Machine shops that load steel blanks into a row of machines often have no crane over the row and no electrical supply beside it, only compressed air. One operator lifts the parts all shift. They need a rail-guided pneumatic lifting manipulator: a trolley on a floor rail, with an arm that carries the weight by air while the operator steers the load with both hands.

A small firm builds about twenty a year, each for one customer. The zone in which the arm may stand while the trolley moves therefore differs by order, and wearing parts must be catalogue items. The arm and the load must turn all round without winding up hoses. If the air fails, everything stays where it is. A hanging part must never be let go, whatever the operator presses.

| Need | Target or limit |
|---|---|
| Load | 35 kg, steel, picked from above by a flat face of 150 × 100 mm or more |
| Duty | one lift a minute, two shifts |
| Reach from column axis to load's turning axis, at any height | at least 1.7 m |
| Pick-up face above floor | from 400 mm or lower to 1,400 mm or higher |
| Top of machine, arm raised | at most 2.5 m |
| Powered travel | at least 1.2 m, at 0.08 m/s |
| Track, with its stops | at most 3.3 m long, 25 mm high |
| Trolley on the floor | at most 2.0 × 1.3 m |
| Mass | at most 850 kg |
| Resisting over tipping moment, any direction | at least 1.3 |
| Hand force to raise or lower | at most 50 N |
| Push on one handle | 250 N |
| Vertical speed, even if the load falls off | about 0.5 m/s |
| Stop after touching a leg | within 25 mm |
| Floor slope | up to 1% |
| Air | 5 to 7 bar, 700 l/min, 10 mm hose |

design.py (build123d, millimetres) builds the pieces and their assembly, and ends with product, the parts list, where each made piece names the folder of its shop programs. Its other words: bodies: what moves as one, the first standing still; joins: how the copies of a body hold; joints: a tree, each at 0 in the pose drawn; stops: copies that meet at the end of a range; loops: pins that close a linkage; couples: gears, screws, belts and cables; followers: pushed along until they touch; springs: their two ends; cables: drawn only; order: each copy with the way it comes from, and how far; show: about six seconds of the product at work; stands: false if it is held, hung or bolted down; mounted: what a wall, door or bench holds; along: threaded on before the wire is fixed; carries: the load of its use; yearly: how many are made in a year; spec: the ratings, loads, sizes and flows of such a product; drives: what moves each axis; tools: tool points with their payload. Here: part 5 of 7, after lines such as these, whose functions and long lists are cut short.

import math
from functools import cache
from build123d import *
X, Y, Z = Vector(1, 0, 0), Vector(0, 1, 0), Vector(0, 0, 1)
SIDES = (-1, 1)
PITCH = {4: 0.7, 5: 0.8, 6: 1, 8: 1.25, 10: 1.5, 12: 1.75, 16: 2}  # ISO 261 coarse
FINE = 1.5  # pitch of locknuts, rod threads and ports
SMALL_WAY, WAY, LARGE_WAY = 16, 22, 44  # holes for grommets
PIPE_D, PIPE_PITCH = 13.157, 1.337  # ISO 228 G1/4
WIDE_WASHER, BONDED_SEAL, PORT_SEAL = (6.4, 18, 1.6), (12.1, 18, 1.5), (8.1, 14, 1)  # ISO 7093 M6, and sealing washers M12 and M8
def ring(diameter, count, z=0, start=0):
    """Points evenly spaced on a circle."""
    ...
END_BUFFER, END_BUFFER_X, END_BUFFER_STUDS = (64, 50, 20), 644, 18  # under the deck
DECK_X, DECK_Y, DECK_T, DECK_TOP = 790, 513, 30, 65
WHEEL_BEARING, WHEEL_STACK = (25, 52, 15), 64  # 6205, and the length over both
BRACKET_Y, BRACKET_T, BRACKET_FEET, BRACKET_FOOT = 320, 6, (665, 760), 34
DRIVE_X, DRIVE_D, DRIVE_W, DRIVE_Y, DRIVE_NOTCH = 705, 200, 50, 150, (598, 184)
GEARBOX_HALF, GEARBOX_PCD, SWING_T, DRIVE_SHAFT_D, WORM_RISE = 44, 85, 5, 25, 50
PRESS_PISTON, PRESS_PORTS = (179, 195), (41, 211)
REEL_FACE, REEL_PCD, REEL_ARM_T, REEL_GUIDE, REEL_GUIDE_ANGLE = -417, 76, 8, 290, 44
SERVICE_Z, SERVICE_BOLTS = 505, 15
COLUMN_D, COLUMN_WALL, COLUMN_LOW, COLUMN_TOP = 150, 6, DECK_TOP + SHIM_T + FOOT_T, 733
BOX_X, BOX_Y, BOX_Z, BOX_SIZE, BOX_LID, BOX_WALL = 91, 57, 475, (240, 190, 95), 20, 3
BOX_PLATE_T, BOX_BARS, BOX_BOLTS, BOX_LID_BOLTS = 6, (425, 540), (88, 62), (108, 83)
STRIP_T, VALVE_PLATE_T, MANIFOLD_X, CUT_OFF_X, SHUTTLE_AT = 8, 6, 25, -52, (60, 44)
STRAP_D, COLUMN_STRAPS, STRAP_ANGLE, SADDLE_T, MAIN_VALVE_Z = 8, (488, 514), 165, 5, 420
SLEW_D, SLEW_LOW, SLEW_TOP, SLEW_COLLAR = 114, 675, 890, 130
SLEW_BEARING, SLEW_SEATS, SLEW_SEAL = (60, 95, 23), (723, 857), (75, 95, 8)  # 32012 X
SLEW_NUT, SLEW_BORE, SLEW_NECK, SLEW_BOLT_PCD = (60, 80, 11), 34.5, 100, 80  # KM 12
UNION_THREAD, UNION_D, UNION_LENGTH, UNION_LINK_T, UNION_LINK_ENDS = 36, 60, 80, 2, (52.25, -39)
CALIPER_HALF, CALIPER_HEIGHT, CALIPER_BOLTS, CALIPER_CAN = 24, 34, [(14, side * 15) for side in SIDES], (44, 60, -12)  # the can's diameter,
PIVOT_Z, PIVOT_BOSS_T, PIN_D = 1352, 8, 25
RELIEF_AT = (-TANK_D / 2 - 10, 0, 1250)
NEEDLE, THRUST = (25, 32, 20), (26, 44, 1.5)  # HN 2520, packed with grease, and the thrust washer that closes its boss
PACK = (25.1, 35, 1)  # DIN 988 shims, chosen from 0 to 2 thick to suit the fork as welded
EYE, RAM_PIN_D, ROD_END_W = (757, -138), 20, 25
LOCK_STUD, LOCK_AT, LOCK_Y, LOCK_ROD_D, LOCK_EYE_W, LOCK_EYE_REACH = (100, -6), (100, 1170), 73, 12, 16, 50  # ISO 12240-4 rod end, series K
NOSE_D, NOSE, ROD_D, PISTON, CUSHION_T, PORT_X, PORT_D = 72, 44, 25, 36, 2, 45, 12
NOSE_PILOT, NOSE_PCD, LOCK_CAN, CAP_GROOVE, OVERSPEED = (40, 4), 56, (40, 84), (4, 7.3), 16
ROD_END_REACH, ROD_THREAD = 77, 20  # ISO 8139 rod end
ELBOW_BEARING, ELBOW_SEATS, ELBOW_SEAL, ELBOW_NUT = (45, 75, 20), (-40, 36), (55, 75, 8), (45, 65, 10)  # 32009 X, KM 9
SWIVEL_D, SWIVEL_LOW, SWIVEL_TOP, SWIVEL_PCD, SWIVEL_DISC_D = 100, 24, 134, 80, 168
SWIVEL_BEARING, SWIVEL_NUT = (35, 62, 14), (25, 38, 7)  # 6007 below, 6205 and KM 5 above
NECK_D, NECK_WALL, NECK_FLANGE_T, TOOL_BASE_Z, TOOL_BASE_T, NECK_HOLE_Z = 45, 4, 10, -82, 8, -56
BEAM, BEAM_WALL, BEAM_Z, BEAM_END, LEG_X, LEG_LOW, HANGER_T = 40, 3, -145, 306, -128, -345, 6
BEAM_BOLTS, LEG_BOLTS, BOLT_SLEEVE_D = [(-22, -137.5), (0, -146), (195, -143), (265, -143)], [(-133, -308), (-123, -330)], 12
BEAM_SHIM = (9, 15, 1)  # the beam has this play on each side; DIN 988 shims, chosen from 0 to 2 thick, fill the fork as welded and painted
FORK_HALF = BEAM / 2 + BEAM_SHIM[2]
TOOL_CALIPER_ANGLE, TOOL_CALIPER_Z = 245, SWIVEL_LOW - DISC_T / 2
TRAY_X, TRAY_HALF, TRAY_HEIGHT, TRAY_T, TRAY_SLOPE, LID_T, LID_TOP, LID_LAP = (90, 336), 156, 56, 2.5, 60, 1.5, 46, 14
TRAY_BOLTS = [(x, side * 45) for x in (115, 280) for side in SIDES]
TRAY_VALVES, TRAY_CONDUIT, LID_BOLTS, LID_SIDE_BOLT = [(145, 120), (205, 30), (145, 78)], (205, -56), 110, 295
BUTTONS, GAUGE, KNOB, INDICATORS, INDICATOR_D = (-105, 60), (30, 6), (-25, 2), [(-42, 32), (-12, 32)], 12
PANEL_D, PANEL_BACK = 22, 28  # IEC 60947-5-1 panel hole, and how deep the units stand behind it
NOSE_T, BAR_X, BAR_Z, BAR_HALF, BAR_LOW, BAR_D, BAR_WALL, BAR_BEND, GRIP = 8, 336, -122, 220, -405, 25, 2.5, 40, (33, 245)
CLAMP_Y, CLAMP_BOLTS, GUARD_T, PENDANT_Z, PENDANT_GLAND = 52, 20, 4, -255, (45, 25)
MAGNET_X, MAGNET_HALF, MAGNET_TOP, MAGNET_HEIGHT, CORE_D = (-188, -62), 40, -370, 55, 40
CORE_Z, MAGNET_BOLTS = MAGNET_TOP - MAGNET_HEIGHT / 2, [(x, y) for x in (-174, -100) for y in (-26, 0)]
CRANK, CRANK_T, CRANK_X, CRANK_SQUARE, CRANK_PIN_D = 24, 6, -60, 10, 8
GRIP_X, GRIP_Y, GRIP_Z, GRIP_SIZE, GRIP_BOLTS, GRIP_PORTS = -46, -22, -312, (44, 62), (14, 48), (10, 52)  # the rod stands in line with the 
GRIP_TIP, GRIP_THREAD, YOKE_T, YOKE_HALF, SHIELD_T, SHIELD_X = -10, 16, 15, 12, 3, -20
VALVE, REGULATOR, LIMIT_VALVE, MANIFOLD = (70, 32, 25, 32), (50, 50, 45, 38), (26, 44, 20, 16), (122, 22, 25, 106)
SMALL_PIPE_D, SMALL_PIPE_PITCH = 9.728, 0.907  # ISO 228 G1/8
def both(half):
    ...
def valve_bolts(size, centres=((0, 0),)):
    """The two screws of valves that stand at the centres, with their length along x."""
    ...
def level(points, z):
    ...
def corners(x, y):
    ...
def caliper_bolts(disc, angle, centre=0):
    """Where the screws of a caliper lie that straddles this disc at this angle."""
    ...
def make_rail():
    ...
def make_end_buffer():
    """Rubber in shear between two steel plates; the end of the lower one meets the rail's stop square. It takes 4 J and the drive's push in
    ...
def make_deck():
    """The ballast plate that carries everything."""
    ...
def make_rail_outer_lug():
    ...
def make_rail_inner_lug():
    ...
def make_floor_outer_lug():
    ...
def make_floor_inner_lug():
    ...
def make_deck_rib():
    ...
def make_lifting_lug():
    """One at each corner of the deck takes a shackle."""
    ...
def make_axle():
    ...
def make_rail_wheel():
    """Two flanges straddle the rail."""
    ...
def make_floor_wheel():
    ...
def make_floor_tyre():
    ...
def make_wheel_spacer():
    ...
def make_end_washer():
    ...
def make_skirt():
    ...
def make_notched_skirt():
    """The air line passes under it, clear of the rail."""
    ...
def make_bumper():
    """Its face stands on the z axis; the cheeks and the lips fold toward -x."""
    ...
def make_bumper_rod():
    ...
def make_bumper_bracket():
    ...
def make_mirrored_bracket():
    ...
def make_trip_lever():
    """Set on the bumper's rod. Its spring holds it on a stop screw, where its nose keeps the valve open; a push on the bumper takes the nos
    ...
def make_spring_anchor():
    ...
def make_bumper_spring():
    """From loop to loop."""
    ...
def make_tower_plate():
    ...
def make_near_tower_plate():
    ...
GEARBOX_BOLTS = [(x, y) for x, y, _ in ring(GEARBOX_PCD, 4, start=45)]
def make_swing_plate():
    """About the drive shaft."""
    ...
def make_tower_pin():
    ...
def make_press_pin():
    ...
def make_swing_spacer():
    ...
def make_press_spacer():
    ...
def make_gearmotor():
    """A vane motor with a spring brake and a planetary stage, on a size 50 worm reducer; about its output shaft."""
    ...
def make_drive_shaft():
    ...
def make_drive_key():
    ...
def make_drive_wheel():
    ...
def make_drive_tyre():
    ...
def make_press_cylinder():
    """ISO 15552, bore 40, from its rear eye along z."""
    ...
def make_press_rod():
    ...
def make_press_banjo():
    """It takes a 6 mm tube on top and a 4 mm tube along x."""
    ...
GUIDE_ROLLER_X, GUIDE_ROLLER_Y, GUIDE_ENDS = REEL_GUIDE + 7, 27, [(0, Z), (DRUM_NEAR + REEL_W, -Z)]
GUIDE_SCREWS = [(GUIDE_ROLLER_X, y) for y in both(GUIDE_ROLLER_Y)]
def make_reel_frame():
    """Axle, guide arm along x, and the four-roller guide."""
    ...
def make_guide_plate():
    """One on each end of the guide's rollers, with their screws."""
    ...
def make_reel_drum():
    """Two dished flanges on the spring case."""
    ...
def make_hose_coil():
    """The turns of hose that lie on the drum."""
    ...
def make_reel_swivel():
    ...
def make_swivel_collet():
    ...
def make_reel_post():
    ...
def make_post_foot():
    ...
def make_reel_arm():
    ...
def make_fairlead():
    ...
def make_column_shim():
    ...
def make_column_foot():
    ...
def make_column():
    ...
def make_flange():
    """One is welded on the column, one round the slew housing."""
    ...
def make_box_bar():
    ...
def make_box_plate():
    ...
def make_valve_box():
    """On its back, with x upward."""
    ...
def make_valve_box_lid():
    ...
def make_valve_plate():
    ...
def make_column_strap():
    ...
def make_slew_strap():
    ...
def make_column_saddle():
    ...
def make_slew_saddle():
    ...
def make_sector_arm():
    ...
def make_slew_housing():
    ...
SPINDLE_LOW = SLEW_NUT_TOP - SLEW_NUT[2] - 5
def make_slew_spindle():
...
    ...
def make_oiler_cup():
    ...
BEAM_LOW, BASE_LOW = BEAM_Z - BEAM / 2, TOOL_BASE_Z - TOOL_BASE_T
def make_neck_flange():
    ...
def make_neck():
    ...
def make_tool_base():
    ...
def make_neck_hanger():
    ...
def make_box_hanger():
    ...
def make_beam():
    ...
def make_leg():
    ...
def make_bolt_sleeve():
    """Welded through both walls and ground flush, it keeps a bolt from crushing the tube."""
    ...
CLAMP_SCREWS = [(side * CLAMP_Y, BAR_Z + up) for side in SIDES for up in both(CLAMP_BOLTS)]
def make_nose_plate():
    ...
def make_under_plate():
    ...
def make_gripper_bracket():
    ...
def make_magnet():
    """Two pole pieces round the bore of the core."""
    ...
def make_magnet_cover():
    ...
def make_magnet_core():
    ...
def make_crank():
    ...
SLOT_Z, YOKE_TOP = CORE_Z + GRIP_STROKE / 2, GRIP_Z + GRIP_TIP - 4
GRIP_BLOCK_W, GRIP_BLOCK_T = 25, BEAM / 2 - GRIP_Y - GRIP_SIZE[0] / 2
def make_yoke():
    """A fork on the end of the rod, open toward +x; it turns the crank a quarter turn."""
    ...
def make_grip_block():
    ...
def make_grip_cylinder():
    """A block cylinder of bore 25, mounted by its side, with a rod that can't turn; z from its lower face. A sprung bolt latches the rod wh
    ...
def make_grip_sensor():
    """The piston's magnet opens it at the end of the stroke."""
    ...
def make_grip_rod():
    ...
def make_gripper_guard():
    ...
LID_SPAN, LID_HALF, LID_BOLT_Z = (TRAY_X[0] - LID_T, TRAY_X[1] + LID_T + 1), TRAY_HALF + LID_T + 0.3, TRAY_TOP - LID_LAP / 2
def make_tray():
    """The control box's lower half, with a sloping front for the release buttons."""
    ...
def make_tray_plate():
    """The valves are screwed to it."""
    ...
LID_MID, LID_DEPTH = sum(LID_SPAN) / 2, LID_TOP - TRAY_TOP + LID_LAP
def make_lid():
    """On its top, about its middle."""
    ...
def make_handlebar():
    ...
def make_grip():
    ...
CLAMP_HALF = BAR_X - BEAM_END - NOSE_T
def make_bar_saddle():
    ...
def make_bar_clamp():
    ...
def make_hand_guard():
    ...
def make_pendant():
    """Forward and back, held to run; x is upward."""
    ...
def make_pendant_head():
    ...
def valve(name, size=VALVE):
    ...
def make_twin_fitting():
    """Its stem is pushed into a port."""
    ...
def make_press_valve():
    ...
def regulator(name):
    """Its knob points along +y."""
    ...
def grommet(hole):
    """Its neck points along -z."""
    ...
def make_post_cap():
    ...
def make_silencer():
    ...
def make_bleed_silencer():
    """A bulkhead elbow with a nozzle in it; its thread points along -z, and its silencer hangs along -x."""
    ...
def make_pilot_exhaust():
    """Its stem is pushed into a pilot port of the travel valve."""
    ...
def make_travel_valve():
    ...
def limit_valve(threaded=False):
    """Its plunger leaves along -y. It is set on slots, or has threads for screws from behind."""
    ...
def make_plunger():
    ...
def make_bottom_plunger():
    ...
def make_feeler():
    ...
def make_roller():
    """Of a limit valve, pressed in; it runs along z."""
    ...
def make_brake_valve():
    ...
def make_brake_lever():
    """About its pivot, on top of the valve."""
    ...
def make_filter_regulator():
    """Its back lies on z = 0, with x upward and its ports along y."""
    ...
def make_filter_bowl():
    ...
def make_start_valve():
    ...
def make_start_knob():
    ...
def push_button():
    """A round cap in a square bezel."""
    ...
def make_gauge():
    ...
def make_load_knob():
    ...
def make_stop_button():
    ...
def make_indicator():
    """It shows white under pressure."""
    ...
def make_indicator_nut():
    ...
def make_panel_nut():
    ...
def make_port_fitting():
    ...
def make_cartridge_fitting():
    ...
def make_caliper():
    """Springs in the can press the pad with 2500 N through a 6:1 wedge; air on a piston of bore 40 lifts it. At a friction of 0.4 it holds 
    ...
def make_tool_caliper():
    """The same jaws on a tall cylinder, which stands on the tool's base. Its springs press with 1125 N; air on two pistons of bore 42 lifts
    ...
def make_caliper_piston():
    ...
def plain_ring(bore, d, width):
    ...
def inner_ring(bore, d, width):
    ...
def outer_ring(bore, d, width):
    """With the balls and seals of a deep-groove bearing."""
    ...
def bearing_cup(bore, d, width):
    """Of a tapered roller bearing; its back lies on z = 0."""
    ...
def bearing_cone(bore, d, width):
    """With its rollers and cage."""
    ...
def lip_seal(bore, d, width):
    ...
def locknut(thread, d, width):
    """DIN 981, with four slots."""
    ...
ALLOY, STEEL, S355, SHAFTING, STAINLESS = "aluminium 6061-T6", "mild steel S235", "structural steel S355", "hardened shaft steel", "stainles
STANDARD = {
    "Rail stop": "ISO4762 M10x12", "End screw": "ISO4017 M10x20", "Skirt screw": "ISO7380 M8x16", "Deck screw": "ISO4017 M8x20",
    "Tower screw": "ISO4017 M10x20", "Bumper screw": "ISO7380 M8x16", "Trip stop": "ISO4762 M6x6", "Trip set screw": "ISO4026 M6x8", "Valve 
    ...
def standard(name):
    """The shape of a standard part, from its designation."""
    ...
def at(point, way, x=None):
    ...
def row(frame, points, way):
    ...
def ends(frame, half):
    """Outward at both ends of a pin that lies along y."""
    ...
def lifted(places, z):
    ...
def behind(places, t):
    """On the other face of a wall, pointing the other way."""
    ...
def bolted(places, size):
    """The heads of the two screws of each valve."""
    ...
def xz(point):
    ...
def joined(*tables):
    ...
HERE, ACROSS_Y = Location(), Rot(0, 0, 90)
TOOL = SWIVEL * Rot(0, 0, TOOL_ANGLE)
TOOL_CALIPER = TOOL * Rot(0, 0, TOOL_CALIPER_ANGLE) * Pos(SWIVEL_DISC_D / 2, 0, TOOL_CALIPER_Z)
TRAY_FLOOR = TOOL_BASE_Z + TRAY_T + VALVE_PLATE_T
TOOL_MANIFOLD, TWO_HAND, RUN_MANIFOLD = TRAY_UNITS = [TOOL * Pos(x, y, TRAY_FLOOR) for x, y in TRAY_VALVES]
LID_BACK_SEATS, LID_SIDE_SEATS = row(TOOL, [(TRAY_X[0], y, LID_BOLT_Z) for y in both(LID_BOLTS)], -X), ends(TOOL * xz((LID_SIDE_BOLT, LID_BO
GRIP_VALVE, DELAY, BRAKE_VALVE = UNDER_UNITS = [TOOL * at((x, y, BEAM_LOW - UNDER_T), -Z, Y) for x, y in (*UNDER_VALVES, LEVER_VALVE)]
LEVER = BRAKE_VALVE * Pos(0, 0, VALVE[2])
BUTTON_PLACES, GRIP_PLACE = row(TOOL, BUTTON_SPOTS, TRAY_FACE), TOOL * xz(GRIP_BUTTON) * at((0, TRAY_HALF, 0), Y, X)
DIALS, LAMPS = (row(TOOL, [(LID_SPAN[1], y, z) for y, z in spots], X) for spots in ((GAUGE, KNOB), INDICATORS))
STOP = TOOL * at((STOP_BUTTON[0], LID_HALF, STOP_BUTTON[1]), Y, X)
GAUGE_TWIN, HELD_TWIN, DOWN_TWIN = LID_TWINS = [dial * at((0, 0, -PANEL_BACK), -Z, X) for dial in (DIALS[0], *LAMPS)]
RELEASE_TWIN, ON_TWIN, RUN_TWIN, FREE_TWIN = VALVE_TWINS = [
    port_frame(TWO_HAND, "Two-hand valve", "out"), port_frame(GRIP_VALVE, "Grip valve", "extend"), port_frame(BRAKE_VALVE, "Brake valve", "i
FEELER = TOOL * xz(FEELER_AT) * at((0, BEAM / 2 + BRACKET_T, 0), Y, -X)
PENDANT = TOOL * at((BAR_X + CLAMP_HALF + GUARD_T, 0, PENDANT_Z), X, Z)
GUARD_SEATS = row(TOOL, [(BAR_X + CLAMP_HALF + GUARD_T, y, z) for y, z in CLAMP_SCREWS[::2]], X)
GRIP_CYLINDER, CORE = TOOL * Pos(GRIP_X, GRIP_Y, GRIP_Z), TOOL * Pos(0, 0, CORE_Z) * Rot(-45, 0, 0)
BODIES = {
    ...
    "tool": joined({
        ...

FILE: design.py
        "Under plate": TOOL * Pos(0, 0, BEAM_LOW), "Gripper bracket": TOOL, "Bolt sleeve": row(TOOL, [(x, -BEAM / 2, z) for x, z in BEAM_BOLTS + LEG_BOLTS], Y),
        "Beam shim": [shim for spot in BEAM_BOLTS for shim in ends(TOOL * xz(spot), BEAM / 2)],
        "Beam bolt": row(TOOL, [(x, -FORK_HALF - HANGER_T, z) for x, z in BEAM_BOLTS] + [(x, -BEAM / 2, z) for x, z in LEG_BOLTS], -Y),
        "Beam nut": row(TOOL, [(x, FORK_HALF + HANGER_T, z) for x, z in BEAM_BOLTS] + [(x, BEAM / 2 + BRACKET_T, z) for x, z in LEG_BOLTS], Y),
        "Tool caliper": TOOL_CALIPER, "Tool caliper piston": TOOL_CALIPER, "Caliper screw": row(TOOL, level(caliper_bolts(SWIVEL_DISC_D, TOOL_CALIPER_ANGLE), BASE_LOW), -Z),
        "Magnet": TOOL, "Magnet cover": TOOL, "Magnet screw": row(TOOL, level(MAGNET_BOLTS, MAGNET_TOP + 6), Z),
        "Grip sensor": GRIP_CYLINDER, "Grip block": TOOL * Pos(GRIP_X, (BEAM - GRIP_BLOCK_T) / 2, GRIP_Z), "Feeler valve": FEELER, "Limit screw": bolted([FEELER], LIMIT_VALVE),
        "Grip cylinder": GRIP_CYLINDER, "Gripper guard": TOOL, "Grip cylinder screw": row(TOOL, [(GRIP_X, BEAM / 2 + BRACKET_T + SHIELD_T, GRIP_Z + z) for z in GRIP_BOLTS], Y),
        "Tray": TOOL, "Tray plate": TOOL * Pos(0, 0, TRAY_FLOOR - VALVE_PLATE_T), "Tray screw": row(TOOL, level(TRAY_BOLTS, TRAY_FLOOR), Z),
        "Tool manifold": TOOL_MANIFOLD, "Two-hand valve": TWO_HAND, "Pilot manifold": RUN_MANIFOLD, "Valve screw": bolted(TRAY_UNITS + UNDER_UNITS, VALVE),
        "Grommet": [TOOL * at((NECK_D / 2, 0, NECK_HOLE_Z), X), TOOL * at((TRAY_X[0], 0, NECK_HOLE_Z), -X), TOOL * at((TRAY_CONDUIT[0], -TRAY_HALF, TRAY_CONDUIT[1]), -Y)],
        "Lid": TOOL * Pos(LID_MID, 0, LID_TOP) * Rot(180, 0, 0), "Panel screw": lifted(LID_BACK_SEATS, LID_T) + lifted(LID_SIDE_SEATS, LID_HALF - TRAY_HALF),
        "Panel clinch": behind(LID_BACK_SEATS + LID_SIDE_SEATS, TRAY_T),
        "Release button": BUTTON_PLACES, "Grip button": GRIP_PLACE, "Gauge": DIALS[0], "Load knob": DIALS[1], "Stop button": STOP, "Indicator": LAMPS, "Twin fitting": LID_TWINS + VALVE_TWINS,
        "Panel nut": behind([*BUTTON_PLACES, GRIP_PLACE], TRAY_T) + behind([*DIALS, STOP], LID_T), "Indicator nut": behind(LAMPS, LID_T),
        "Grip valve": GRIP_VALVE, "Delay valve": DELAY, "Brake valve": BRAKE_VALVE,
        "Handlebar": TOOL * Pos(BAR_X, 0, BAR_Z), "Grip": [TOOL * Pos(BAR_X, y, BAR_LOW) for y in both(BAR_HALF)],
        **{name: [TOOL * Pos(BAR_X, y, BAR_Z) * Rot(0, 0, turn) for y in both(CLAMP_Y)] for name, turn in (("Bar saddle", 180), ("Bar clamp", 0))},
        "Saddle screw": row(TOOL, [(BEAM_END, y, z) for y, z in CLAMP_SCREWS], -X),
        "Clamp screw": row(TOOL, [(BAR_X + CLAMP_HALF, y, z) for y, z in CLAMP_SCREWS[1::2]], X), "Wide washer": GUARD_SEATS, "Guard screw": lifted(GUARD_SEATS, WIDE_WASHER[2]),
        "Hand guard": TOOL * Pos(BAR_X + CLAMP_HALF + GUARD_T / 2, 0, 0) * ACROSS_Y, "Pendant": PENDANT, "Pendant head": PENDANT, "Unit screw": row(PENDANT, [(x, 0, -GUARD_T) for x in both(40)], -Z)}),
    "brake lever": joined({"Brake lever": LEVER}),
    "feeler": joined({"Feeler": FEELER}),
    "grip rod": joined({"Grip rod": GRIP_CYLINDER, "Yoke": TOOL * Pos(GRIP_X, GRIP_Y, 0) * ACROSS_Y, "Yoke nut": TOOL * Pos(GRIP_X, GRIP_Y, YOKE_TOP)}),
    "core": joined({"Magnet core": CORE, "Crank": CORE * Pos(CRANK_X, 0, 0), "Crank pin": CORE * at((CRANK_X, -CRANK, 0), X),
                    "Wide washer": CORE * at((CRANK_X + CRANK_T, 0, 0), X), "Pivot screw": CORE * at((CRANK_X + CRANK_T + WIDE_WASHER[2], 0, 0), X)}),
}
PLACES = joined(*BODIES.values())


def placed(name, shape):
    return [place * shape for place in PLACES[name]]


if __name__ == "__main__":
    assembly = Compound(children=[
        *placed("Rail", make_rail()),  # Rail
        *placed("Rail stop", standard("Rail stop")),  # Rail stop
        *placed("Deck", make_deck()),  # Deck
        *placed("Deck rib", make_deck_rib()),  # Deck rib
        *placed("Lifting lug", make_lifting_lug()),  # Lifting lug
        *placed("Rail outer lug", make_rail_outer_lug()),  # Rail outer lug
        *placed("Rail inner lug", make_rail_inner_lug()),  # Rail inner lug
        *placed("Floor outer lug", make_floor_outer_lug()),  # Floor outer lug
        *placed("Floor inner lug", make_floor_inner_lug()),  # Floor inner lug
        *placed("Axle", make_axle()),  # Axle
        *placed("Wheel bearing inner", inner_ring(*WHEEL_BEARING)),  # Wheel bearing inner
        *placed("Wheel spacer", make_wheel_spacer()),  # Wheel spacer
        *placed("End washer", make_end_washer()),  # End washer
        *placed("End screw", standard("End screw")),  # End screw
        *placed("Skirt", make_skirt()),  # Skirt
        *placed("Notched skirt", make_notched_skirt()),  # Notched skirt
        *placed("Skirt screw", standard("Skirt screw")),  # Skirt screw
        *placed("Bumper bracket", make_bumper_bracket()),  # Bumper bracket
        *placed("Mirrored bracket", make_mirrored_bracket()),  # Mirrored bracket
        *placed("Deck screw", standard("Deck screw")),  # Deck screw
        *placed("Trip stop", standard("Trip stop")),  # Trip stop
        *placed("Bumper valve", limit_valve()),  # Bumper valve
        *placed("Roller valve", limit_valve()),  # Roller valve
        *placed("Limit screw", standard("Limit screw")),  # Limit screw
        *placed("Valve screw", standard("Valve screw")),  # Valve screw
        *placed("Bumper stop", standard("Bumper stop")),  # Bumper stop
        *placed("Stop nut", standard("Stop nut")),  # Stop nut
        *placed("End buffer", make_end_buffer()),  # End buffer
        *placed("Buffer nut", standard("Buffer nut")),  # Buffer nut
        *placed("Spring anchor", make_spring_anchor()),  # Spring anchor
        *placed("Bumper spring", make_bumper_spring()),  # Bumper spring
        *placed("Tower plate", make_tower_plate()),  # Tower plate
        *placed("Near tower plate", make_near_tower_plate()),  # Near tower plate
        *placed("Tower screw", standard("Tower screw")),  # Tower screw
        *placed("Tower pin", make_tower_pin()),  # Tower pin
        *placed("Pin clip", standard("Pin clip")),  # Pin clip
        *placed("Swing spacer", make_swing_spacer()),  # Swing spacer
        *placed("Press spacer", make_press_spacer()),  # Press spacer
        *placed("Travel valve", make_travel_valve()),  # Travel valve
        *placed("Silencer", make_silencer()),  # Silencer
        *placed("Pilot exhaust", make_pilot_exhaust()),  # Pilot exhaust
        *placed("Press regulator", regulator("Press regulator")),  # Press regulator
        *placed("Press valve", make_press_valve()),  # Press valve
        *placed("Main valve", regulator("Main valve")),  # Main valve
        *placed("Regulator screw", standard("Regulator screw")),  # Regulator screw
        *placed("Post foot", make_post_foot()),  # Post foot
        *placed("Reel post", make_reel_post()),  # Reel post
        *placed("Post cap", make_post_cap()),  # Post cap
        *placed("Reel arm", make_reel_arm()),  # Reel arm
        *placed("Reel frame", make_reel_frame()),  # Reel frame
        *placed("Reel swivel", make_reel_swivel()),  # Reel swivel
        *placed("Swivel collet", make_swivel_collet()),  # Swivel collet
        *placed("Guide plate", make_guide_plate()),  # Guide plate
        *placed("Reel screw", standard("Reel screw")),  # Reel screw
        *placed("Fairlead", make_fairlead()),  # Fairlead
        *placed("Filter regulator", make_filter_regulator()),  # Filter regulator
        *placed("Filter bowl", make_filter_bowl()),  # Filter bowl
        *placed("Post screw", standard("Post screw")),  # Post screw
        *placed("Column shim", make_column_shim()),  # Column shim
        *placed("Column foot", make_column_foot()),  # Column foot
        *placed("Column", make_column()),  # Column
        *placed("Column flange", make_flange()),  # Column flange
        *placed("Grommet", grommet(WAY)),  # Grommet
        *placed("Foot washer", standard("Foot washer")),  # Foot washer
        *placed("Foot screw", standard("Foot screw")),  # Foot screw
        *placed("Box bar", make_box_bar()),  # Box bar
        *placed("Box plate", make_box_plate()),  # Box plate
        *placed("Valve box", make_valve_box()),  # Valve box
        *placed("Valve plate", make_valve_plate()),  # Valve plate
        *placed("Cut-off valve", valve("Cut-off valve")),  # Cut-off valve
        *placed("Shuttle valve", valve("Shuttle valve")),  # Shuttle valve
        *placed("Manifold", valve("Manifold", MANIFOLD)),  # Manifold
        *placed("Box screw", standard("Box screw")),  # Box screw
        *placed("Valve box lid", make_valve_box_lid()),  # Valve box lid
        *placed("Box lid screw", standard("Box lid screw")),  # Box lid screw
        *placed("Column strap", make_column_strap()),  # Column strap
        *placed("Column saddle", make_column_saddle()),  # Column saddle
        *placed("Slew strap", make_slew_strap()),  # Slew strap
        *placed("Slew saddle", make_slew_saddle()),  # Slew saddle
        *placed("Sector arm", make_sector_arm()),  # Sector arm
        *placed("Strap nut", standard("Strap nut")),  # Strap nut
        *placed("Slew housing", make_slew_housing()),  # Slew housing
        *placed("Slew flange", make_flange()),  # Slew flange
        *placed("Flange bolt", standard("Flange bolt")),  # Flange bolt
        *placed("Flange nut", standard("Flange nut")),  # Flange nut
        *placed("Slew cup", bearing_cup(*SLEW_BEARING)),  # Slew cup
        *placed("Slew seal", lip_seal(*SLEW_SEAL)),  # Slew seal
        *placed("Slew disc", make_slew_disc()),  # Slew disc
        *placed("Disc screw", standard("Disc screw")),  # Disc screw
        *placed("Union body", make_union_body()),  # Union body
        *placed("Union link", make_union_link()),  # Union link
        *placed("Union screw", standard("Union screw")),  # Union screw
        *placed("Wheel bearing outer", outer_ring(*WHEEL_BEARING)),  # Wheel bearing outer
        *placed("Rail wheel", make_rail_wheel()),  # Rail wheel
        *placed("Floor wheel", make_floor_wheel()),  # Floor wheel
        *placed("Floor tyre", make_floor_tyre()),  # Floor tyre
        *placed("Bumper", make_bumper()),  # Bumper
        *placed("Bumper rod", make_bumper_rod()),  # Bumper rod
        *placed("Bumper screw", standard("Bumper screw")),  # Bumper screw
        *placed("Trip lever", make_trip_lever()),  # Trip lever
        *placed("Trip set screw", standard("Trip set screw")),  # Trip set screw
        *placed("Plunger", make_plunger()),  # Plunger
        *placed("Roller", make_roller()),  # Roller
        *placed("Gearmotor", make_gearmotor()),  # Gearmotor
        *placed("Swing plate", make_swing_plate()),  # Swing plate
        *placed("Gearbox screw", standard("Gearbox screw")),  # Gearbox screw
        *placed("Press pin", make_press_pin()),  # Press pin
        *placed("Drive shaft", make_drive_shaft()),  # Drive shaft
        *placed("Drive key", make_drive_key()),  # Drive key
        *placed("Drive wheel", make_drive_wheel()),  # Drive wheel
        *placed("Drive tyre", make_drive_tyre()),  # Drive tyre
        *placed("Press cylinder", make_press_cylinder()),  # Press cylinder
        *placed("Press check", make_press_banjo()),  # Press check
        *placed("Press tee", make_press_banjo()),  # Press tee
        *placed("Press rod", make_press_rod()),  # Press rod
        *placed("Reel drum", make_reel_drum()),  # Reel drum
        *placed("Hose coil", make_hose_coil()),  # Hose coil
        *placed("Slew spindle", make_slew_spindle()),  # Slew spindle
        *placed("Slew cone", bearing_cone(*SLEW_BEARING)),  # Slew cone
        *placed("Slew nut", locknut(*SLEW_NUT)),  # Slew nut
        *placed("Union rotor", make_union_rotor()),  # Union rotor
        *placed("Head base", make_head_base()),  # Head base
        *placed("Spindle screw", standard("Spindle screw")),  # Spindle screw
        *placed("Head near side", make_head_near_side()),  # Head near side
        *placed("Head far side", make_head_far_side()),  # Head far side
        *placed("Head back", make_head_back()),  # Head back
        *placed("Pivot boss", make_pivot_boss()),  # Pivot boss
        *placed("Trunnion boss", make_trunnion_boss()),  # Trunnion boss
        *placed("Head lug", make_head_lug()),  # Head lug
        *placed("Large grommet", grommet(LARGE_WAY)),  # Large grommet
        *placed("Cam hanger", make_cam_hanger()),  # Cam hanger
        *placed("Cam ring", make_cam_ring()),  # Cam ring
        *placed("Spare peg", standard("Spare peg")),  # Spare peg
        *placed("Caliper bracket", make_caliper_bracket()),  # Caliper bracket
        *placed("Bracket screw", standard("Bracket screw")),  # Bracket screw
        *placed("Caliper screw", standard("Caliper screw")),  # Caliper screw
        *placed("Tank", make_tank()),  # Tank
        *placed("Tank screw", standard("Tank screw")),  # Tank screw
        *placed("Safety valve", make_safety_valve()),  # Safety valve
        *placed("Bottom valve", limit_valve(threaded=True)),  # Bottom valve
        *placed("Bottom plunger", make_bottom_plunger()),  # Bottom plunger
        *placed("Sensor screw", standard("Sensor screw")),  # Sensor screw
        *placed("Cabinet", make_cabinet()),  # Cabinet
        *placed("Cabinet screw", standard("Cabinet screw")),  # Cabinet screw
        *placed("Cabinet clinch", standard("Cabinet clinch")),  # Cabinet clinch
        *placed("Cabinet door", make_cabinet_door()),  # Cabinet door
        *placed("Panel screw", standard("Panel screw")),  # Panel screw
        *placed("Panel clinch", standard("Panel clinch")),  # Panel clinch
        *placed("Small grommet", grommet(SMALL_WAY)),  # Small grommet
        *placed("Cabinet plate", make_cabinet_plate()),  # Cabinet plate
        *placed("Non-return valve", valve("Non-return valve")),  # Non-return valve
        *placed("Selector valve", valve("Selector valve")),  # Selector valve
        *placed("Timer valve", valve("Timer valve")),  # Timer valve
        *placed("Tank manifold", valve("Tank manifold")),  # Tank manifold
        *placed("Pilot manifold", valve("Pilot manifold")),  # Pilot manifold
        *placed("Live tee", valve("Live tee")),  # Live tee
        *placed("Charge valve", valve("Charge valve")),  # Charge valve
        *placed("Proving valve", valve("Proving valve")),  # Proving valve
        *placed("Creep valve", valve("Creep valve")),  # Creep valve
        *placed("Bleed silencer", make_bleed_silencer()),  # Bleed silencer
        *placed("Bleed nut", make_indicator_nut()),  # Bleed nut
        *placed("Balance regulator", regulator("Balance regulator")),  # Balance regulator
        *placed("Relay", regulator("Relay")),  # Relay
        *placed("Fine filter", make_filter_regulator()),  # Fine filter
        *placed("Fine filter bowl", make_filter_bowl()),  # Fine filter bowl
        *placed("Start valve", make_start_valve()),  # Start valve
        *placed("Start knob", make_start_knob()),  # Start knob
        *placed("Service screw", standard("Service screw")),  # Service screw
        *placed("Caliper", make_caliper()),  # Caliper
        *placed("Caliper piston", make_caliper_piston()),  # Caliper piston
        *placed("Main pin", make_main_pin()),  # Main pin
        *placed("Thrust washer", plain_ring(*THRUST)),  # Thrust washer
        *placed("Shim pack", plain_ring(*PACK)),  # Shim pack
        *placed("Lower pin", make_lower_pin()),  # Lower pin
        *placed("Tail pin", make_tail_pin()),  # Tail pin
        *placed("Keeper", make_keeper()),  # Keeper
        *placed("Keeper screw", standard("Keeper screw")),  # Keeper screw
        *placed("Upper tube", make_upper_tube()),  # Upper tube
        *placed("Head boss", make_head_boss()),  # Head boss
        *placed("Elbow boss", make_elbow_boss()),  # Elbow boss
        *placed("Head cheek", make_head_cheek()),  # Head cheek
        *placed("Elbow cheek", make_elbow_cheek()),  # Elbow cheek
        *placed("Eye spacer", make_eye_spacer()),  # Eye spacer

        *placed("Lock stud", make_lock_stud()),  # Lock stud
        *placed("Striker", standard("Striker")),  # Striker
        *placed("Striker nut", standard("Striker nut")),  # Striker nut
        *placed("Diaphragm", make_diaphragm()),  # Diaphragm
        *placed("Needle bearing", plain_ring(NEEDLE[0] + 0.04, *NEEDLE[1:])),  # Needle bearing
        *placed("Eye pin", make_eye_pin()),  # Eye pin
        *placed("Lower tube", make_lower_tube()),  # Lower tube
        *placed("Lower boss", make_lower_boss()),  # Lower boss
        *placed("Rear cap", make_rear_cap()),  # Rear cap
        *placed("Barrel", make_barrel()),  # Barrel
        *placed("Front cap", make_front_cap()),  # Front cap
        *placed("Cap O-ring", standard("Cap O-ring")),  # Cap O-ring
        *placed("Tail bush", make_tail_bush()),  # Tail bush
        *placed("Tie rod", make_tie_rod()),  # Tie rod
        *placed("Tie nut", standard("Tie nut")),  # Tie nut
        *placed("Rod bush", make_rod_bush()),  # Rod bush
        *placed("Rod wiper", lip_seal(ROD_D, ROD_D + 10, 7)),  # Rod wiper
        *placed("Blocking valve", make_blocking_valve()),  # Blocking valve
        *placed("Overspeed valve", make_overspeed_valve()),  # Overspeed valve
        *placed("Set-down valve", make_set_down_valve()),  # Set-down valve
        *placed("Breather", make_breather()),  # Breather
        *placed("Piston", make_piston()),  # Piston
        *placed("Piston seal", make_piston_seal()),  # Piston seal
        *placed("Guide band", make_guide_band()),  # Guide band
        *placed("Piston rod", make_piston_rod()),  # Piston rod
        *placed("Rod stud", make_rod_stud()),  # Rod stud
        *placed("Cushion", make_cushion()),  # Cushion
        *placed("Bonded seal", plain_ring(*BONDED_SEAL)),  # Bonded seal
        *placed("Piston screw", standard("Piston screw")),  # Piston screw
        *placed("Rod end", make_rod_end()),  # Rod end
        *placed("Rod nut", standard("Rod nut")),  # Rod nut
        *placed("Rod lock", make_rod_lock()),  # Rod lock
        *placed("Lock screw", standard("Lock screw")),  # Lock screw
        *placed("Quick exhaust", make_quick_exhaust()),  # Quick exhaust
        *placed("Lock silencer", make_lock_silencer()),  # Lock silencer
        *placed("Lock guide", make_lock_guide()),  # Lock guide
        *placed("Wide washer", plain_ring(*WIDE_WASHER)),  # Wide washer
        *placed("Pivot screw", standard("Pivot screw")),  # Pivot screw
        *placed("Lock eye", make_lock_eye()),  # Lock eye
        *placed("Lock rod", make_lock_rod()),  # Lock rod
        *placed("Stroke nut", standard("Stroke nut")),  # Stroke nut
        *placed("Carrier side", make_carrier_side()),  # Carrier side
        *placed("Carrier web", make_carrier_web()),  # Carrier web
        *placed("Carrier top", make_carrier_top()),  # Carrier top
        *placed("Carrier floor", make_carrier_floor()),  # Carrier floor
        *placed("Elbow housing", make_elbow_housing()),  # Elbow housing
        *placed("Caliper shelf", make_caliper_shelf()),  # Caliper shelf
        *placed("Carrier lug", make_carrier_lug()),  # Carrier lug
        *placed("Elbow cup", bearing_cup(*ELBOW_BEARING)),  # Elbow cup
        *placed("Elbow seal", lip_seal(*ELBOW_SEAL)),  # Elbow seal
        *placed("Shelf screw", standard("Shelf screw")),  # Shelf screw
        *placed("Elbow cover", make_elbow_cover()),  # Elbow cover
        *placed("Cover screw", standard("Cover screw")),  # Cover screw
        *placed("Nose screw", standard("Nose screw")),  # Nose screw
        *placed("Cover post screw", standard("Cover post screw")),  # Cover post screw
        *placed("Elbow post", make_elbow_post()),  # Elbow post
        *placed("Elbow pad", make_elbow_pad()),  # Elbow pad
        *placed("Elbow buffer", make_elbow_buffer()),  # Elbow buffer
        *placed("Buffer screw", standard("Buffer screw")),  # Buffer screw
        *placed("Carrier pin", make_carrier_pin()),  # Carrier pin
        *placed("Elbow hub", make_elbow_hub()),  # Elbow hub
        *placed("Elbow cone", bearing_cone(*ELBOW_BEARING)),  # Elbow cone
        *placed("Elbow nut", locknut(*ELBOW_NUT)),  # Elbow nut
        *placed("Elbow disc", make_elbow_disc()),  # Elbow disc
        *placed("Hub screw", standard("Hub screw")),  # Hub screw
        *placed("Hub finger", make_hub_finger()),  # Hub finger
        *placed("Hub plug", make_hub_plug()),  # Hub plug
        *placed("Forearm tube", make_forearm_tube()),  # Forearm tube
        *placed("Sleeve", make_sleeve()),  # Sleeve
        *placed("Forearm tab", make_forearm_tab()),  # Forearm tab
        *placed("End plate", make_end_plate()),  # End plate
        *placed("Gusset", make_gusset()),  # Gusset
        *placed("Wrist plate", make_wrist_plate()),  # Wrist plate
        *placed("Wrist pointer", make_wrist_pointer()),  # Wrist pointer
        *placed("Hood", make_hood()),  # Hood
        *placed("Hood screw", standard("Hood screw")),  # Hood screw
        *placed("Hood clinch", standard("Hood clinch")),  # Hood clinch
        *placed("Swivel housing", make_swivel_housing()),  # Swivel housing
        *placed("Wrist screw", standard("Wrist screw")),  # Wrist screw
        *placed("Swivel cap", make_swivel_cap()),  # Swivel cap
        *placed("Swivel bearing outer", make_swivel_bearing_outer()),  # Swivel bearing outer
        *placed("Swivel O-ring", standard("Swivel O-ring")),  # Swivel O-ring
        *placed("Swivel disc", make_swivel_disc()),  # Swivel disc
        *placed("Port fitting", make_port_fitting()),  # Port fitting
        *placed("Port seal", plain_ring(*PORT_SEAL)),  # Port seal
        *placed("Tool regulator", make_tool_regulator()),  # Tool regulator
        *placed("Oiler", make_oiler()),  # Oiler
        *placed("Oiler cup", make_oiler_cup()),  # Oiler cup
        *placed("Swivel shaft", make_swivel_shaft()),  # Swivel shaft
        *placed("Swivel bearing inner", make_swivel_bearing_inner()),  # Swivel bearing inner
        *placed("Swivel nut", locknut(*SWIVEL_NUT)),  # Swivel nut
        *placed("Cartridge fitting", make_cartridge_fitting()),  # Cartridge fitting
        *placed("Neck flange", make_neck_flange()),  # Neck flange
        *placed("Tool screw", standard("Tool screw")),  # Tool screw
        *placed("Neck", make_neck()),  # Neck
        *placed("Tool base", make_tool_base()),  # Tool base
        *placed("Neck hanger", make_neck_hanger()),  # Neck hanger
        *placed("Box hanger", make_box_hanger()),  # Box hanger
        *placed("Beam", make_beam()),  # Beam
        *placed("Leg", make_leg()),  # Leg
        *placed("Bolt sleeve", make_bolt_sleeve()),  # Bolt sleeve
        *placed("Nose plate", make_nose_plate()),  # Nose plate
        *placed("Under plate", make_under_plate()),  # Under plate
        *placed("Gripper bracket", make_gripper_bracket()),  # Gripper bracket
        *placed("Beam bolt", standard("Beam bolt")),  # Beam bolt
        *placed("Beam shim", plain_ring(*BEAM_SHIM)),  # Beam shim
        *placed("Beam nut", standard("Beam nut")),  # Beam nut
        *placed("Tool caliper", make_tool_caliper()),  # Tool caliper
        *placed("Tool caliper piston", make_caliper_piston()),  # Tool caliper piston
        *placed("Magnet", make_magnet()),  # Magnet
        *placed("Magnet cover", make_magnet_cover()),  # Magnet cover
        *placed("Magnet screw", standard("Magnet screw")),  # Magnet screw
        *placed("Grip cylinder", make_grip_cylinder()),  # Grip cylinder
        *placed("Grip sensor", make_grip_sensor()),  # Grip sensor
        *placed("Grip block", make_grip_block()),  # Grip block
        *placed("Feeler valve", limit_valve()),  # Feeler valve
        *placed("Feeler", make_feeler()),  # Feeler
        *placed("Gripper guard", make_gripper_guard()),  # Gripper guard
        *placed("Grip cylinder screw", standard("Grip cylinder screw")),  # Grip cylinder screw
        *placed("Tray", make_tray()),  # Tray
        *placed("Tray plate", make_tray_plate()),  # Tray plate
        *placed("Tray screw", standard("Tray screw")),  # Tray screw
        *placed("Tool manifold", valve("Tool manifold")),  # Tool manifold
        *placed("Two-hand valve", valve("Two-hand valve")),  # Two-hand valve
        *placed("Lid", make_lid()),  # Lid
        *placed("Release button", push_button()),  # Release button
        *placed("Grip button", push_button()),  # Grip button
        *placed("Gauge", make_gauge()),  # Gauge
        *placed("Load knob", make_load_knob()),  # Load knob
        *placed("Stop button", make_stop_button()),  # Stop button
        *placed("Indicator", make_indicator()),  # Indicator
        *placed("Twin fitting", make_twin_fitting()),  # Twin fitting
        *placed("Panel nut", make_panel_nut()),  # Panel nut
        *placed("Indicator nut", make_indicator_nut()),  # Indicator nut
        *placed("Grip valve", valve("Grip valve")),  # Grip valve
        *placed("Delay valve", valve("Delay valve")),  # Delay valve
        *placed("Brake valve", make_brake_valve()),  # Brake valve
        *placed("Handlebar", make_handlebar()),  # Handlebar
        *placed("Grip", make_grip()),  # Grip
        *placed("Bar saddle", make_bar_saddle()),  # Bar saddle
        *placed("Bar clamp", make_bar_clamp()),  # Bar clamp
        *placed("Saddle screw", standard("Saddle screw")),  # Saddle screw
        *placed("Clamp screw", standard("Clamp screw")),  # Clamp screw
        *placed("Guard screw", standard("Guard screw")),  # Guard screw
        *placed("Hand guard", make_hand_guard()),  # Hand guard
        *placed("Pendant", make_pendant()),  # Pendant
        *placed("Pendant head", make_pendant_head()),  # Pendant head
        *placed("Unit screw", standard("Unit screw")),  # Unit screw
        *placed("Brake lever", make_brake_lever()),  # Brake lever
        *placed("Grip rod", make_grip_rod()),  # Grip rod
        *placed("Yoke", make_yoke()),  # Yoke
        *placed("Yoke nut", standard("Yoke nut")),  # Yoke nut
        *placed("Magnet core", make_magnet_core()),  # Magnet core
        *placed("Crank", make_crank()),  # Crank
        *placed("Crank pin", standard("Crank pin")),  # Crank pin
    ])

ORANGE, SLATE, BLACK, ZINC, BRIGHT, YELLOW, GREY = "#f4480e paint", "#2b323b paint", "#18191b paint", "zinc steel", "polished steel", "#e3c51c paint", "#c6c9cb paint"


def made(material, finish, *names, **more):
    return {name: {"folder": name.lower().replace(" ", "_"), "material": material, "finish": finish, **more} for name in names}


def unit(designation, material, parts):
    """A bought unit: for each of its parts the finish, the grams and, if it has any, the threads."""
    return {name: {"bought": designation, "material": material, "finish": finish, "grams": grams, **({"threads": threads[0]} if threads else {})} for name, (finish, grams, *threads) in parts.items()}


def thread(points, way, d, depth, pitch=None, male=False):
    return [{"male": male, "d": d, "pitch": pitch or PITCH[d], "from": list(point), "to": list(Vector(point) + way * depth)} for point in points]


def strap_threads(pipe):
    return thread([(pipe / 2 + SADDLE_T + 11, y, 0) for y in both((pipe + STRAP_D) / 2)], -X, STRAP_D, 30, male=True)


def stock_pin(name, d, length, grams):
    """A pivot pin of the arm, bought as a shaft of this length."""
    threads = [entry for side in SIDES for entry in thread([(0, 0, side * length / 2)], -side * Z, 10, 19)]
    return unit(f"hardened and ground shaft {d} h6, {length} long, tapped M10 in both ends", SHAFTING, {name: (BRIGHT, grams, threads)})


ORIGIN = [(0, 0, 0)]
BACK_THREADS, PANEL_THREAD = thread([(x, 0, 0) for x in both(SERVICE_BOLTS)], Z, 5, 14), thread(ORIGIN, -Z, PANEL_D, 14, 1, True)
FILTER_THREADS, BOWL_THREAD = BACK_THREADS + thread([(-30, 0, 27)], X, 24, 8, FINE), thread([(-30, 0, 27)], X, 24, 7, FINE, True)
BANJO_THREAD, PORT_THREAD = thread(ORIGIN, -Z, PIPE_D, 8, PIPE_PITCH, True), thread(ORIGIN, -Z, PORT_D, 10, FINE, True)
LIMIT_THREADS = thread(level(valve_bolts(LIMIT_VALVE), 0), Z, 4, LIMIT_VALVE[2])
PIECES = {
    **made(STEEL, ZINC, "End washer", "Bumper bracket", "Mirrored bracket", "Trip lever", "Tower plate", "Near tower plate", "Swing plate", "Slew saddle", "Sector arm",
           "Caliper bracket", "Hood", "Gripper guard", "Yoke", "Crank", "Keeper", "Union link", "Wheel spacer", "Swing spacer", "Press spacer", "Eye spacer"),
    **made(STEEL, SLATE, "Deck", "Deck rib", "Lifting lug", "Rail outer lug", "Rail inner lug", "Floor outer lug", "Floor inner lug", "Column shim", "Box bar", "Box plate", "Column saddle"),
    **made(S355, SLATE, "Column foot", "Column", "Column flange"),
    **made(STEEL, BLACK, "Post foot", "Reel post"),
    **made(S355, BLACK, "Reel arm"),
    **made(STAINLESS, "#9b9486 brushed stainless steel", "Skirt", "Notched skirt", "Bumper"),
    **made(STAINLESS, "stainless steel", "Rail"),  # too long for the zinc bath
    **made(STAINLESS, "stainless steel", "Bumper rod", "Slew disc", "Elbow disc", "Swivel disc", "Lock rod"),
    **made("steel C45", BRIGHT, "Rail wheel", "Axle", "Tower pin", "Press pin", "Tie rod", "Swivel shaft"),
    **made("alloy steel 42CrMo4", ZINC, "Rod stud", "Lock stud"),
    **made("steel C45", "chrome", "Piston rod"),
    **made("alloy steel 42CrMo4", ORANGE, "Slew spindle"),
    **stock_pin("Main pin", PIN_D, 214, 797), **stock_pin("Carrier pin", PIN_D, 126, 458), **stock_pin("Lower pin", PIN_D, 72, 250),
    **stock_pin("Tail pin", RAM_PIN_D, 70, 145), **stock_pin("Eye pin", RAM_PIN_D, 96, 209),
    **made(S355, ORANGE, "Slew housing", "Slew flange", "Head base", "Head near side", "Head far side", "Head back", "Pivot boss", "Trunnion boss", "Head lug", "Carrier lug", "Caliper shelf", "Upper tube", "Diaphragm", "Head cheek", "Elbow cheek",
           "Head boss", "Elbow boss", "Lower boss", "Lower tube", "Carrier side", "Carrier web", "Carrier top", "Carrier floor", "Elbow pad", "Elbow post", "Elbow housing", "Elbow hub", "Forearm tube", "End plate", "Gusset", "Wrist plate"),
    **made(STEEL, ORANGE, "Cam hanger", "Cam ring", "Hub finger", "Forearm tab", "Wrist pointer", "Neck flange", "Neck", "Tool base", "Neck hanger", "Box hanger", "Beam", "Leg", "Bolt sleeve", "Nose plate",
           "Under plate", "Gripper bracket", "Handlebar"),
    **made("steel DC01", ORANGE, "Tray", "Lid"),
    **made("steel DC01", GREY, "Cabinet", "Cabinet door"),
    **made(ALLOY, "aluminium", "Rear cap", "Front cap", "Barrel", "Piston", "Swivel housing", "Bar saddle", "Bar clamp", "Valve plate", "Cabinet plate", "Tray plate", "Grip block"),
    **made("phosphor bronze", "bronze", "Lock guide"),
    **unit("bronze bush 25x30x30", "phosphor bronze", {"Rod bush": ("bronze", 57)}),
    **unit("flanged bronze bush 20x26x20, flange 32x3", "phosphor bronze", {"Tail bush": ("bronze", 45)}),
    **made("PA12", "#34363a plastic", "Elbow cover"),
    **made(ALLOY, BLACK, "Hand guard"),
    **{name: {"bought": designation} for name, designation in STANDARD.items()},
    "Wheel bearing inner": {"bought": "BEARING 6205"}, "Wheel bearing outer": {"bought": "BEARING 6205"},
    **unit("ball bearing 6007-2RS 35x62x14", "steel", {"Swivel bearing inner": ("steel", 50), "Swivel bearing outer": ("steel", 100)}),
    **unit("tapered roller bearing 32012 X 60x95x23", "steel", {"Slew cone": ("steel", 400), "Slew cup": ("steel", 190)}),
    **unit("tapered roller bearing 32009 X 45x75x20", "steel", {"Elbow cone": ("steel", 230), "Elbow cup": ("steel", 110)}),
    **unit("full-complement needle roller bearing HN 2520 25x32x20", "steel", {"Needle bearing": ("steel", 39)}),
    **unit("PTFE-faced thrust washer 26x44x1.5", "bronze", {"Thrust washer": ("bronze", 11)}),
    **unit("pack of shim washers DIN 988 25x35, 1 thick as drawn", "steel", {"Shim pack": ("steel", 4)}),
    **unit("pack of shim washers DIN 988 9x15, 1 thick as drawn", "steel", {"Beam shim": ("steel", 1)}),
    **unit("washer ISO 7093 M6", "steel", {"Wide washer": (ZINC, 3)}),
    **unit("self-locking bearing nut KM 12, M60x2", "steel", {"Slew nut": ("steel", 160, thread(ORIGIN, Z, SLEW_NUT[0], SLEW_NUT[2], 2))}),
    **unit("self-locking bearing nut KM 9, M45x1.5", "steel", {"Elbow nut": ("steel", 110, thread(ORIGIN, Z, ELBOW_NUT[0], ELBOW_NUT[2], FINE))}),
    **unit("self-locking bearing nut KM 5, M25x1.5", "steel", {"Swivel nut": ("steel", 28, thread(ORIGIN, Z, SWIVEL_NUT[0], SWIVEL_NUT[2], FINE))}),
    **unit("shaft lip seal 75x95x8 NBR", "rubber NBR", {"Slew seal": ("black rubber", 35)}),
    **unit("shaft lip seal 55x75x8 NBR", "rubber NBR", {"Elbow seal": ("black rubber", 22)}),
    **unit("rod wiper seal 25x35x7 NBR", "rubber NBR", {"Rod wiper": ("black rubber", 4)}),
    **unit("low-friction piston lip seal 110x100x6 NBR", "rubber NBR", {"Piston seal": ("black rubber", 9)}),
    **unit("bonded seal washer M12, steel and NBR", "steel", {"Bonded seal": (ZINC, 2)}),
    **unit("bonded seal washer M8, steel and NBR", "steel", {"Port seal": (ZINC, 1)}),
    **unit("slit cushion ring 76x48x2", "rubber NBR", {"Cushion": ("black rubber", 7)}),
    **unit("slit PTFE piston guide strip 110x107x12", "PTFE", {"Guide band": ("brown plastic", 13)}),
    **unit("polyurethane wheel 250x50 with cast iron centre, 900 kg", "cast iron", {"Floor wheel": ("#1b2247 paint", 5600), "Floor tyre": ("#dfa857 plastic", 620)}),
    **unit("polyurethane drive wheel 200x50, bore 25 with keyway", "cast iron", {"Drive wheel": ("#3a3d40 paint", 2900), "Drive tyre": ("#ecebe4 plastic", 900)}),
    **unit("parallel key DIN 6885 A 8x7x32", "steel", {"Drive key": ("steel", 13)}),
    **unit("air gearmotor: reversible oil-free vane motor 0.1 kW at 3800 rpm and 6 bar, spring brake, 5:1 planetary stage and 100:1 worm reducer", "aluminium", {
        "Gearmotor": ("#dedfdc paint", 6200, [entry for side in SIDES for entry in thread([(x, side * GEARBOX_HALF, z) for x, z in GEARBOX_BOLTS], -side * Y, 8, 16)]),
        "Drive shaft": ("steel", 2500, [entry for side in SIDES for entry in thread([(0, 0, side * (DRIVE_Y + DRIVE_W / 2 - 0.5))], -side * Z, 10, 22)])}),
    **unit("air cylinder ISO 15552, bore 40, stroke 25 with a 75 stop tube, rear eye and rod eye", "aluminium", {
        "Press cylinder": ("aluminium", 1150, thread([(33, 0, z) for z in PRESS_PORTS], -X, PIPE_D, 10, PIPE_PITCH)), "Press rod": ("steel", 380)}),
    **unit("pilot-operated non-return air valve, banjo G1/4, 10 bar", "brass", {"Press check": ("nickel", 45, BANJO_THREAD)}),
    **unit("banjo tee G1/4 for a 6 and a 4 mm tube, 10 bar", "brass", {"Press tee": ("nickel", 40, BANJO_THREAD)}),
    **unit("5/2 hand air valve G1/8 with detent, 10 bar", "aluminium", {"Press valve": ("#26282c paint", 160)}),
    **unit("rubber-metal shear buffer 64x50x20 with two M8 studs", "rubber NR", {"End buffer": ("black rubber", 360, thread([(x, 0, DECK_T + 10) for x in both(END_BUFFER_STUDS)], -Z, 8, 20, male=True))}),
    **unit("hollow rubber buffer 36x36, bore 12.5", "rubber NR", {"Elbow buffer": ("black rubber", 37)}),
    **unit("spring anchor M6 with an eye", "steel", {"Spring anchor": (ZINC, 6, thread(ORIGIN, -Z, 6, 8, male=True))}),
    **unit("extension spring 1.4x12, free length 50, 1.4 N/mm, with two loops", "spring steel", {"Bumper spring": (ZINC, 11)}),
    **unit("3/2 plunger air valve, normally shut, 10 bar", "aluminium", {"Bumper valve": ("#26282c paint", 85), "Plunger": ("steel", 8)}),
    **unit("3/2 plunger air valve, normally open, 10 bar", "aluminium", {"Bottom valve": ("#26282c paint", 85, LIMIT_THREADS), "Bottom plunger": ("steel", 8)}),
    **unit("3/2 air valve with a long stainless plunger, normally shut, 10 bar", "aluminium", {"Feeler valve": ("#26282c paint", 85), "Feeler": ("steel", 25)}),
    **unit("3/2 roller air valve, normally shut, 10 bar", "aluminium", {"Roller valve": ("aluminium", 85), "Roller": ("steel", 25)}),
    **unit("5/3 air-piloted valve G1/4, exhaust centre, with exhaust throttle, 10 bar", "aluminium", {"Travel valve": ("#26282c paint", 220, thread([(0, -VALVE[1] / 2 - 8, VALVE[2] / 2)], Y, PIPE_D, 10, PIPE_PITCH))}),
    **unit("sintered silencer G1/4", "bronze", {"Silencer": ("bronze", 70, thread(ORIGIN, -Z, PIPE_D, 7, PIPE_PITCH, True))}),
    **unit("four-port air manifold G1/4, 10 bar", "aluminium", {"Manifold": ("aluminium", 150)}),
    **unit("tamper-proof air pressure regulator G1/4 with gauge, 10 bar in, locked at 2.5 bar", "aluminium", {"Press regulator": ("#7d8582 paint", 260)}),
    **unit("lockable 3/2 shut-off air valve G3/8, 10 bar", "aluminium", {"Main valve": ("aluminium", 280)}),
    **unit("3/2 air-piloted valve G1/4, normally shut, 10 bar", "aluminium", {"Cut-off valve": ("aluminium", 140)}),
    **unit("three-port air manifold for 4 mm tube, 10 bar", "aluminium", {"Tool manifold": ("aluminium", 140)}),
    **unit("five-port air manifold for 4 mm tube, 10 bar", "aluminium", {"Pilot manifold": ("aluminium", 140)}),
    **unit("five-port air manifold for 8 and 4 mm tube, 10 bar", "aluminium", {"Tank manifold": ("aluminium", 140)}),
    **unit("three-port air manifold for 8 and 4 mm tube, 10 bar", "aluminium", {"Live tee": ("aluminium", 140)}),
    **unit("plug-in Y fitting for 4 mm tube, 10 bar", "PBT", {"Twin fitting": ("#26282c plastic", 4)}),
    **unit("3/2 pressure sequence air valve G1/8, normally shut, opens at 4.8 bar on its pilot, 10 bar", "aluminium", {"Charge valve": ("aluminium", 150)}),
    **unit("3/2 differential-pressure air valve G1/8 with two opposed diaphragm pilots, set to 0.15 bar, 10 bar", "aluminium", {"Proving valve": ("aluminium", 160)}),
    **unit("3/2 air-piloted valve G1/4, normally open, with piped exhaust, 10 bar", "aluminium", {"Creep valve": ("aluminium", 140)}),
    **unit("bulkhead elbow M12x1 for 4 mm tube, with a 1.4 mm nozzle and a silencer, 10 bar", "PBT", {"Bleed silencer": ("#eceeee plastic", 14, thread(ORIGIN, -Z, INDICATOR_D, 14, 1, True))}),
    **unit("bulkhead nut M12x1", "brass", {"Bleed nut": ("nickel", 3, thread(ORIGIN, Z, INDICATOR_D, 4, 1))}),
    **unit("plug-in quick exhaust air valve for 4 mm tube, 10 bar", "PBT", {"Pilot exhaust": ("#26282c plastic", 5)}),
    **unit("shuttle valve for 4 mm tube, 10 bar", "aluminium", {"Shuttle valve": ("aluminium", 140)}),
    **unit("3/2 pneumatic on-delay valve, normally shut, 0 to 3 s", "aluminium", {"Delay valve": ("#1d1e20 paint", 140)}),
    **unit("non-return air valve G1/4, 10 bar", "aluminium", {"Non-return valve": ("aluminium", 140)}),
    **unit("shuttle valve G1/8 that passes the higher pressure, 10 bar", "aluminium", {"Selector valve": ("aluminium", 140)}),
    **unit("3/2 pneumatic on-delay valve, normally shut, 0 to 5 s", "aluminium", {"Timer valve": ("aluminium", 140)}),
    **unit("pneumatic two-hand control block, 10 bar", "aluminium", {"Two-hand valve": ("aluminium", 150)}),
    **unit("5/2 bistable air valve G1/8 with two pilots, detent and exhaust throttles, 10 bar", "aluminium", {"Grip valve": ("#1d1e20 paint", 140)}),
    **unit("3/2 hand lever air valve with detent, 10 bar", "aluminium", {"Brake valve": ("#e4e6e8 paint", 150), "Brake lever": (ORANGE, 140)}),
    **unit("precision air regulator G1/4, 0.1 to 8 bar", "aluminium", {"Balance regulator": ("aluminium", 300)}),
    **unit("air-piloted relay regulator G3/8, 1:1", "aluminium", {"Relay": ("aluminium", 340)}),
    **unit("stud-mounted air pressure regulator, 0.5 to 8 bar", "aluminium", {"Tool regulator": ("aluminium", 190, thread(ORIGIN, -Z, 8, 9, male=True))}),
    **unit("filter-regulator G3/8, 40 micron, 10 bar", "aluminium", {"Filter regulator": ("#1d1e20 paint", 480, FILTER_THREADS), "Filter bowl": ("#1d1e20 paint", 160, BOWL_THREAD)}),
    **unit("filter-regulator G3/8, 5 micron, 10 bar", "aluminium", {"Fine filter": ("#3c3d42 paint", 480, FILTER_THREADS), "Fine filter bowl": ("aluminium", 160, BOWL_THREAD)}),
    **unit("soft-start and dump air valve G3/8, 1 MPa", "aluminium", {"Start valve": ("#45464b paint", 520, BACK_THREADS), "Start knob": ("#2668a8 plastic", 20)}),
    **unit("spring hose reel 450 with 15 m of 10 mm air hose, 20 bar", "steel", {
        "Reel frame": (BLACK, 4200, thread(ring(REEL_PCD, 4, start=45), Z, 8, 12) + thread(ORIGIN, Z, 16, 14, FINE) + [entry for z, way in GUIDE_ENDS for entry in thread(level(GUIDE_SCREWS, z), way, 6, 10)]),
        "Guide plate": (ZINC, 30, thread([(0, y, 0) for y in both(GUIDE_ROLLER_Y)], -Z, 6, 8, male=True)), "Reel drum": ("#77797a paint", 7500), "Hose coil": ("#1659b5 plastic", 2600)}),
    **unit("swivel elbow M16x1.5 for 10 mm tube", "brass", {"Reel swivel": ("brass", 220, thread(ORIGIN, Z, 16, 12, FINE, True)), "Swivel collet": ("#2668a8 plastic", 3)}),
    **unit("two-roller hose guide", "steel", {"Fairlead": (ZINC, 450)}),
    **unit("plastic enclosure 240x190x95, IP56", "ABS", {"Valve box": ("#d5d6d3 plastic", 480, thread(level(corners(*BOX_LID_BOLTS), BOX_SIZE[2] - BOX_LID), -Z, 4, 14)), "Valve box lid": ("#d5d6d3 plastic", 210)}),
    **unit("U-bolt M8 for 150 pipe", "steel", {"Column strap": (ZINC, 170, strap_threads(COLUMN_D))}),
    **unit("U-bolt M8 for 114 pipe", "steel", {"Slew strap": (ZINC, 135, strap_threads(SLEW_D))}),
    **unit("rotary air union, 3 passages, with push-in fittings, 10 bar", "aluminium", {
        "Union body": ("aluminium", 700, thread([(UNION_LINK_ENDS[1], 0, 0)], Z, 5, 7)),
        "Union rotor": ("steel", 800, thread([(0, 0, SPINDLE_LOW - SLEW_LOW)], Z, UNION_THREAD, ROTOR_THREAD, FINE, True))}),
    **unit("floating spring-applied, air-released disc brake caliper, 2000 N of braking force", "steel", {
        "Caliper": (ZINC, 900, thread(level(CALIPER_BOLTS, -CALIPER_HEIGHT), Z, 8, 16)), "Caliper piston": ("steel", 90)}),
    **unit("floating spring-applied, air-released disc brake caliper on a pedestal, 900 N of braking force", "steel", {
        "Tool caliper": (ZINC, 1150, thread(level(CALIPER_BOLTS, TOOL_BASE_Z - TOOL_CALIPER_Z), Z, 8, 16)), "Tool caliper piston": ("steel", 90)}),
    **unit("air receiver 5 l with two feet, 11 bar", "steel", {"Tank": (ORANGE, 3400, thread([RELIEF_AT], X, PIPE_D, 12, PIPE_PITCH))}),
    **unit("safety relief valve G1/4, opens at 8 bar, with a knob to vent it", "brass", {"Safety valve": ("brass", 60, thread(ORIGIN, -Z, PIPE_D, 9, PIPE_PITCH, True))}),
    **unit("spherical rod end ISO 8139 M20x1.5", "steel", {"Rod end": (ZINC, 400, thread([(0, 0, -ROD_END_REACH)], Z, ROD_THREAD, 33, FINE))}),
    **unit("spherical rod end ISO 12240-4 K, M12", "steel", {"Lock eye": (ZINC, 115, thread([(0, 0, -LOCK_EYE_REACH)], Z, LOCK_ROD_D, 22))}),
    **unit("pilot-operated blocking air valve, 10 bar", "brass", {"Blocking valve": ("nickel", 95, PORT_THREAD)}),
    **unit("two-way flow-limiting air valve M12x1.5, 390 l/min, 10 bar", "brass", {"Overspeed valve": ("nickel", 35, PORT_THREAD + thread([(0, 0, OVERSPEED)], -Z, PORT_D, 12, FINE))}),
    **unit("threshold-sensing 3/2 air valve, banjo M12x1.5 with a 0.5 mm gauge tap, open below a set pressure of 1 to 6 bar", "brass", {"Set-down valve": ("nickel", 95, PORT_THREAD)}),
    **unit("quick exhaust air valve for 4 mm tube, on an M5 stud, 10 bar", "aluminium", {
        "Quick exhaust": ("nickel", 35, thread(ORIGIN, -Z, 5, 8, male=True) + thread([VENT_MOUTH], X, SMALL_PIPE_D, 9, SMALL_PIPE_PITCH))}),
    **unit("porous plastic silencer G1/8", "HDPE", {"Lock silencer": ("#eceeee plastic", 9, thread(ORIGIN, -Z, SMALL_PIPE_D, 6, SMALL_PIPE_PITCH, True))}),
    **unit("sintered breather M12x1.5", "bronze", {"Breather": ("bronze", 15, thread(ORIGIN, -Z, PORT_D, 8, FINE, True))}),
    **unit("spring-applied, air-released rod lock for 25 mm rod, 5000 N both ways", "aluminium", {"Rod lock": ("aluminium", 750)}),
    **unit("push-in grommet for a 16 hole", "rubber EPDM", {"Small grommet": ("black rubber", 1.5)}),
    **unit("push-in grommet for a 22 hole", "rubber EPDM", {"Grommet": ("black rubber", 2.5)}),
    **unit("push-in grommet for a 44 hole", "rubber EPDM", {"Large grommet": ("black rubber", 5)}),
    **unit("rubber end plug for 40x40x4 tube", "rubber EPDM", {"Post cap": ("black rubber", 13)}),
    **unit("rubber plug for a 56 bore", "rubber EPDM", {"Hub plug": ("#303134 rubber", 14)}),
    **unit("rubber cap for a 46 bore", "rubber EPDM", {"Swivel cap": ("#f4480e rubber", 40)}),
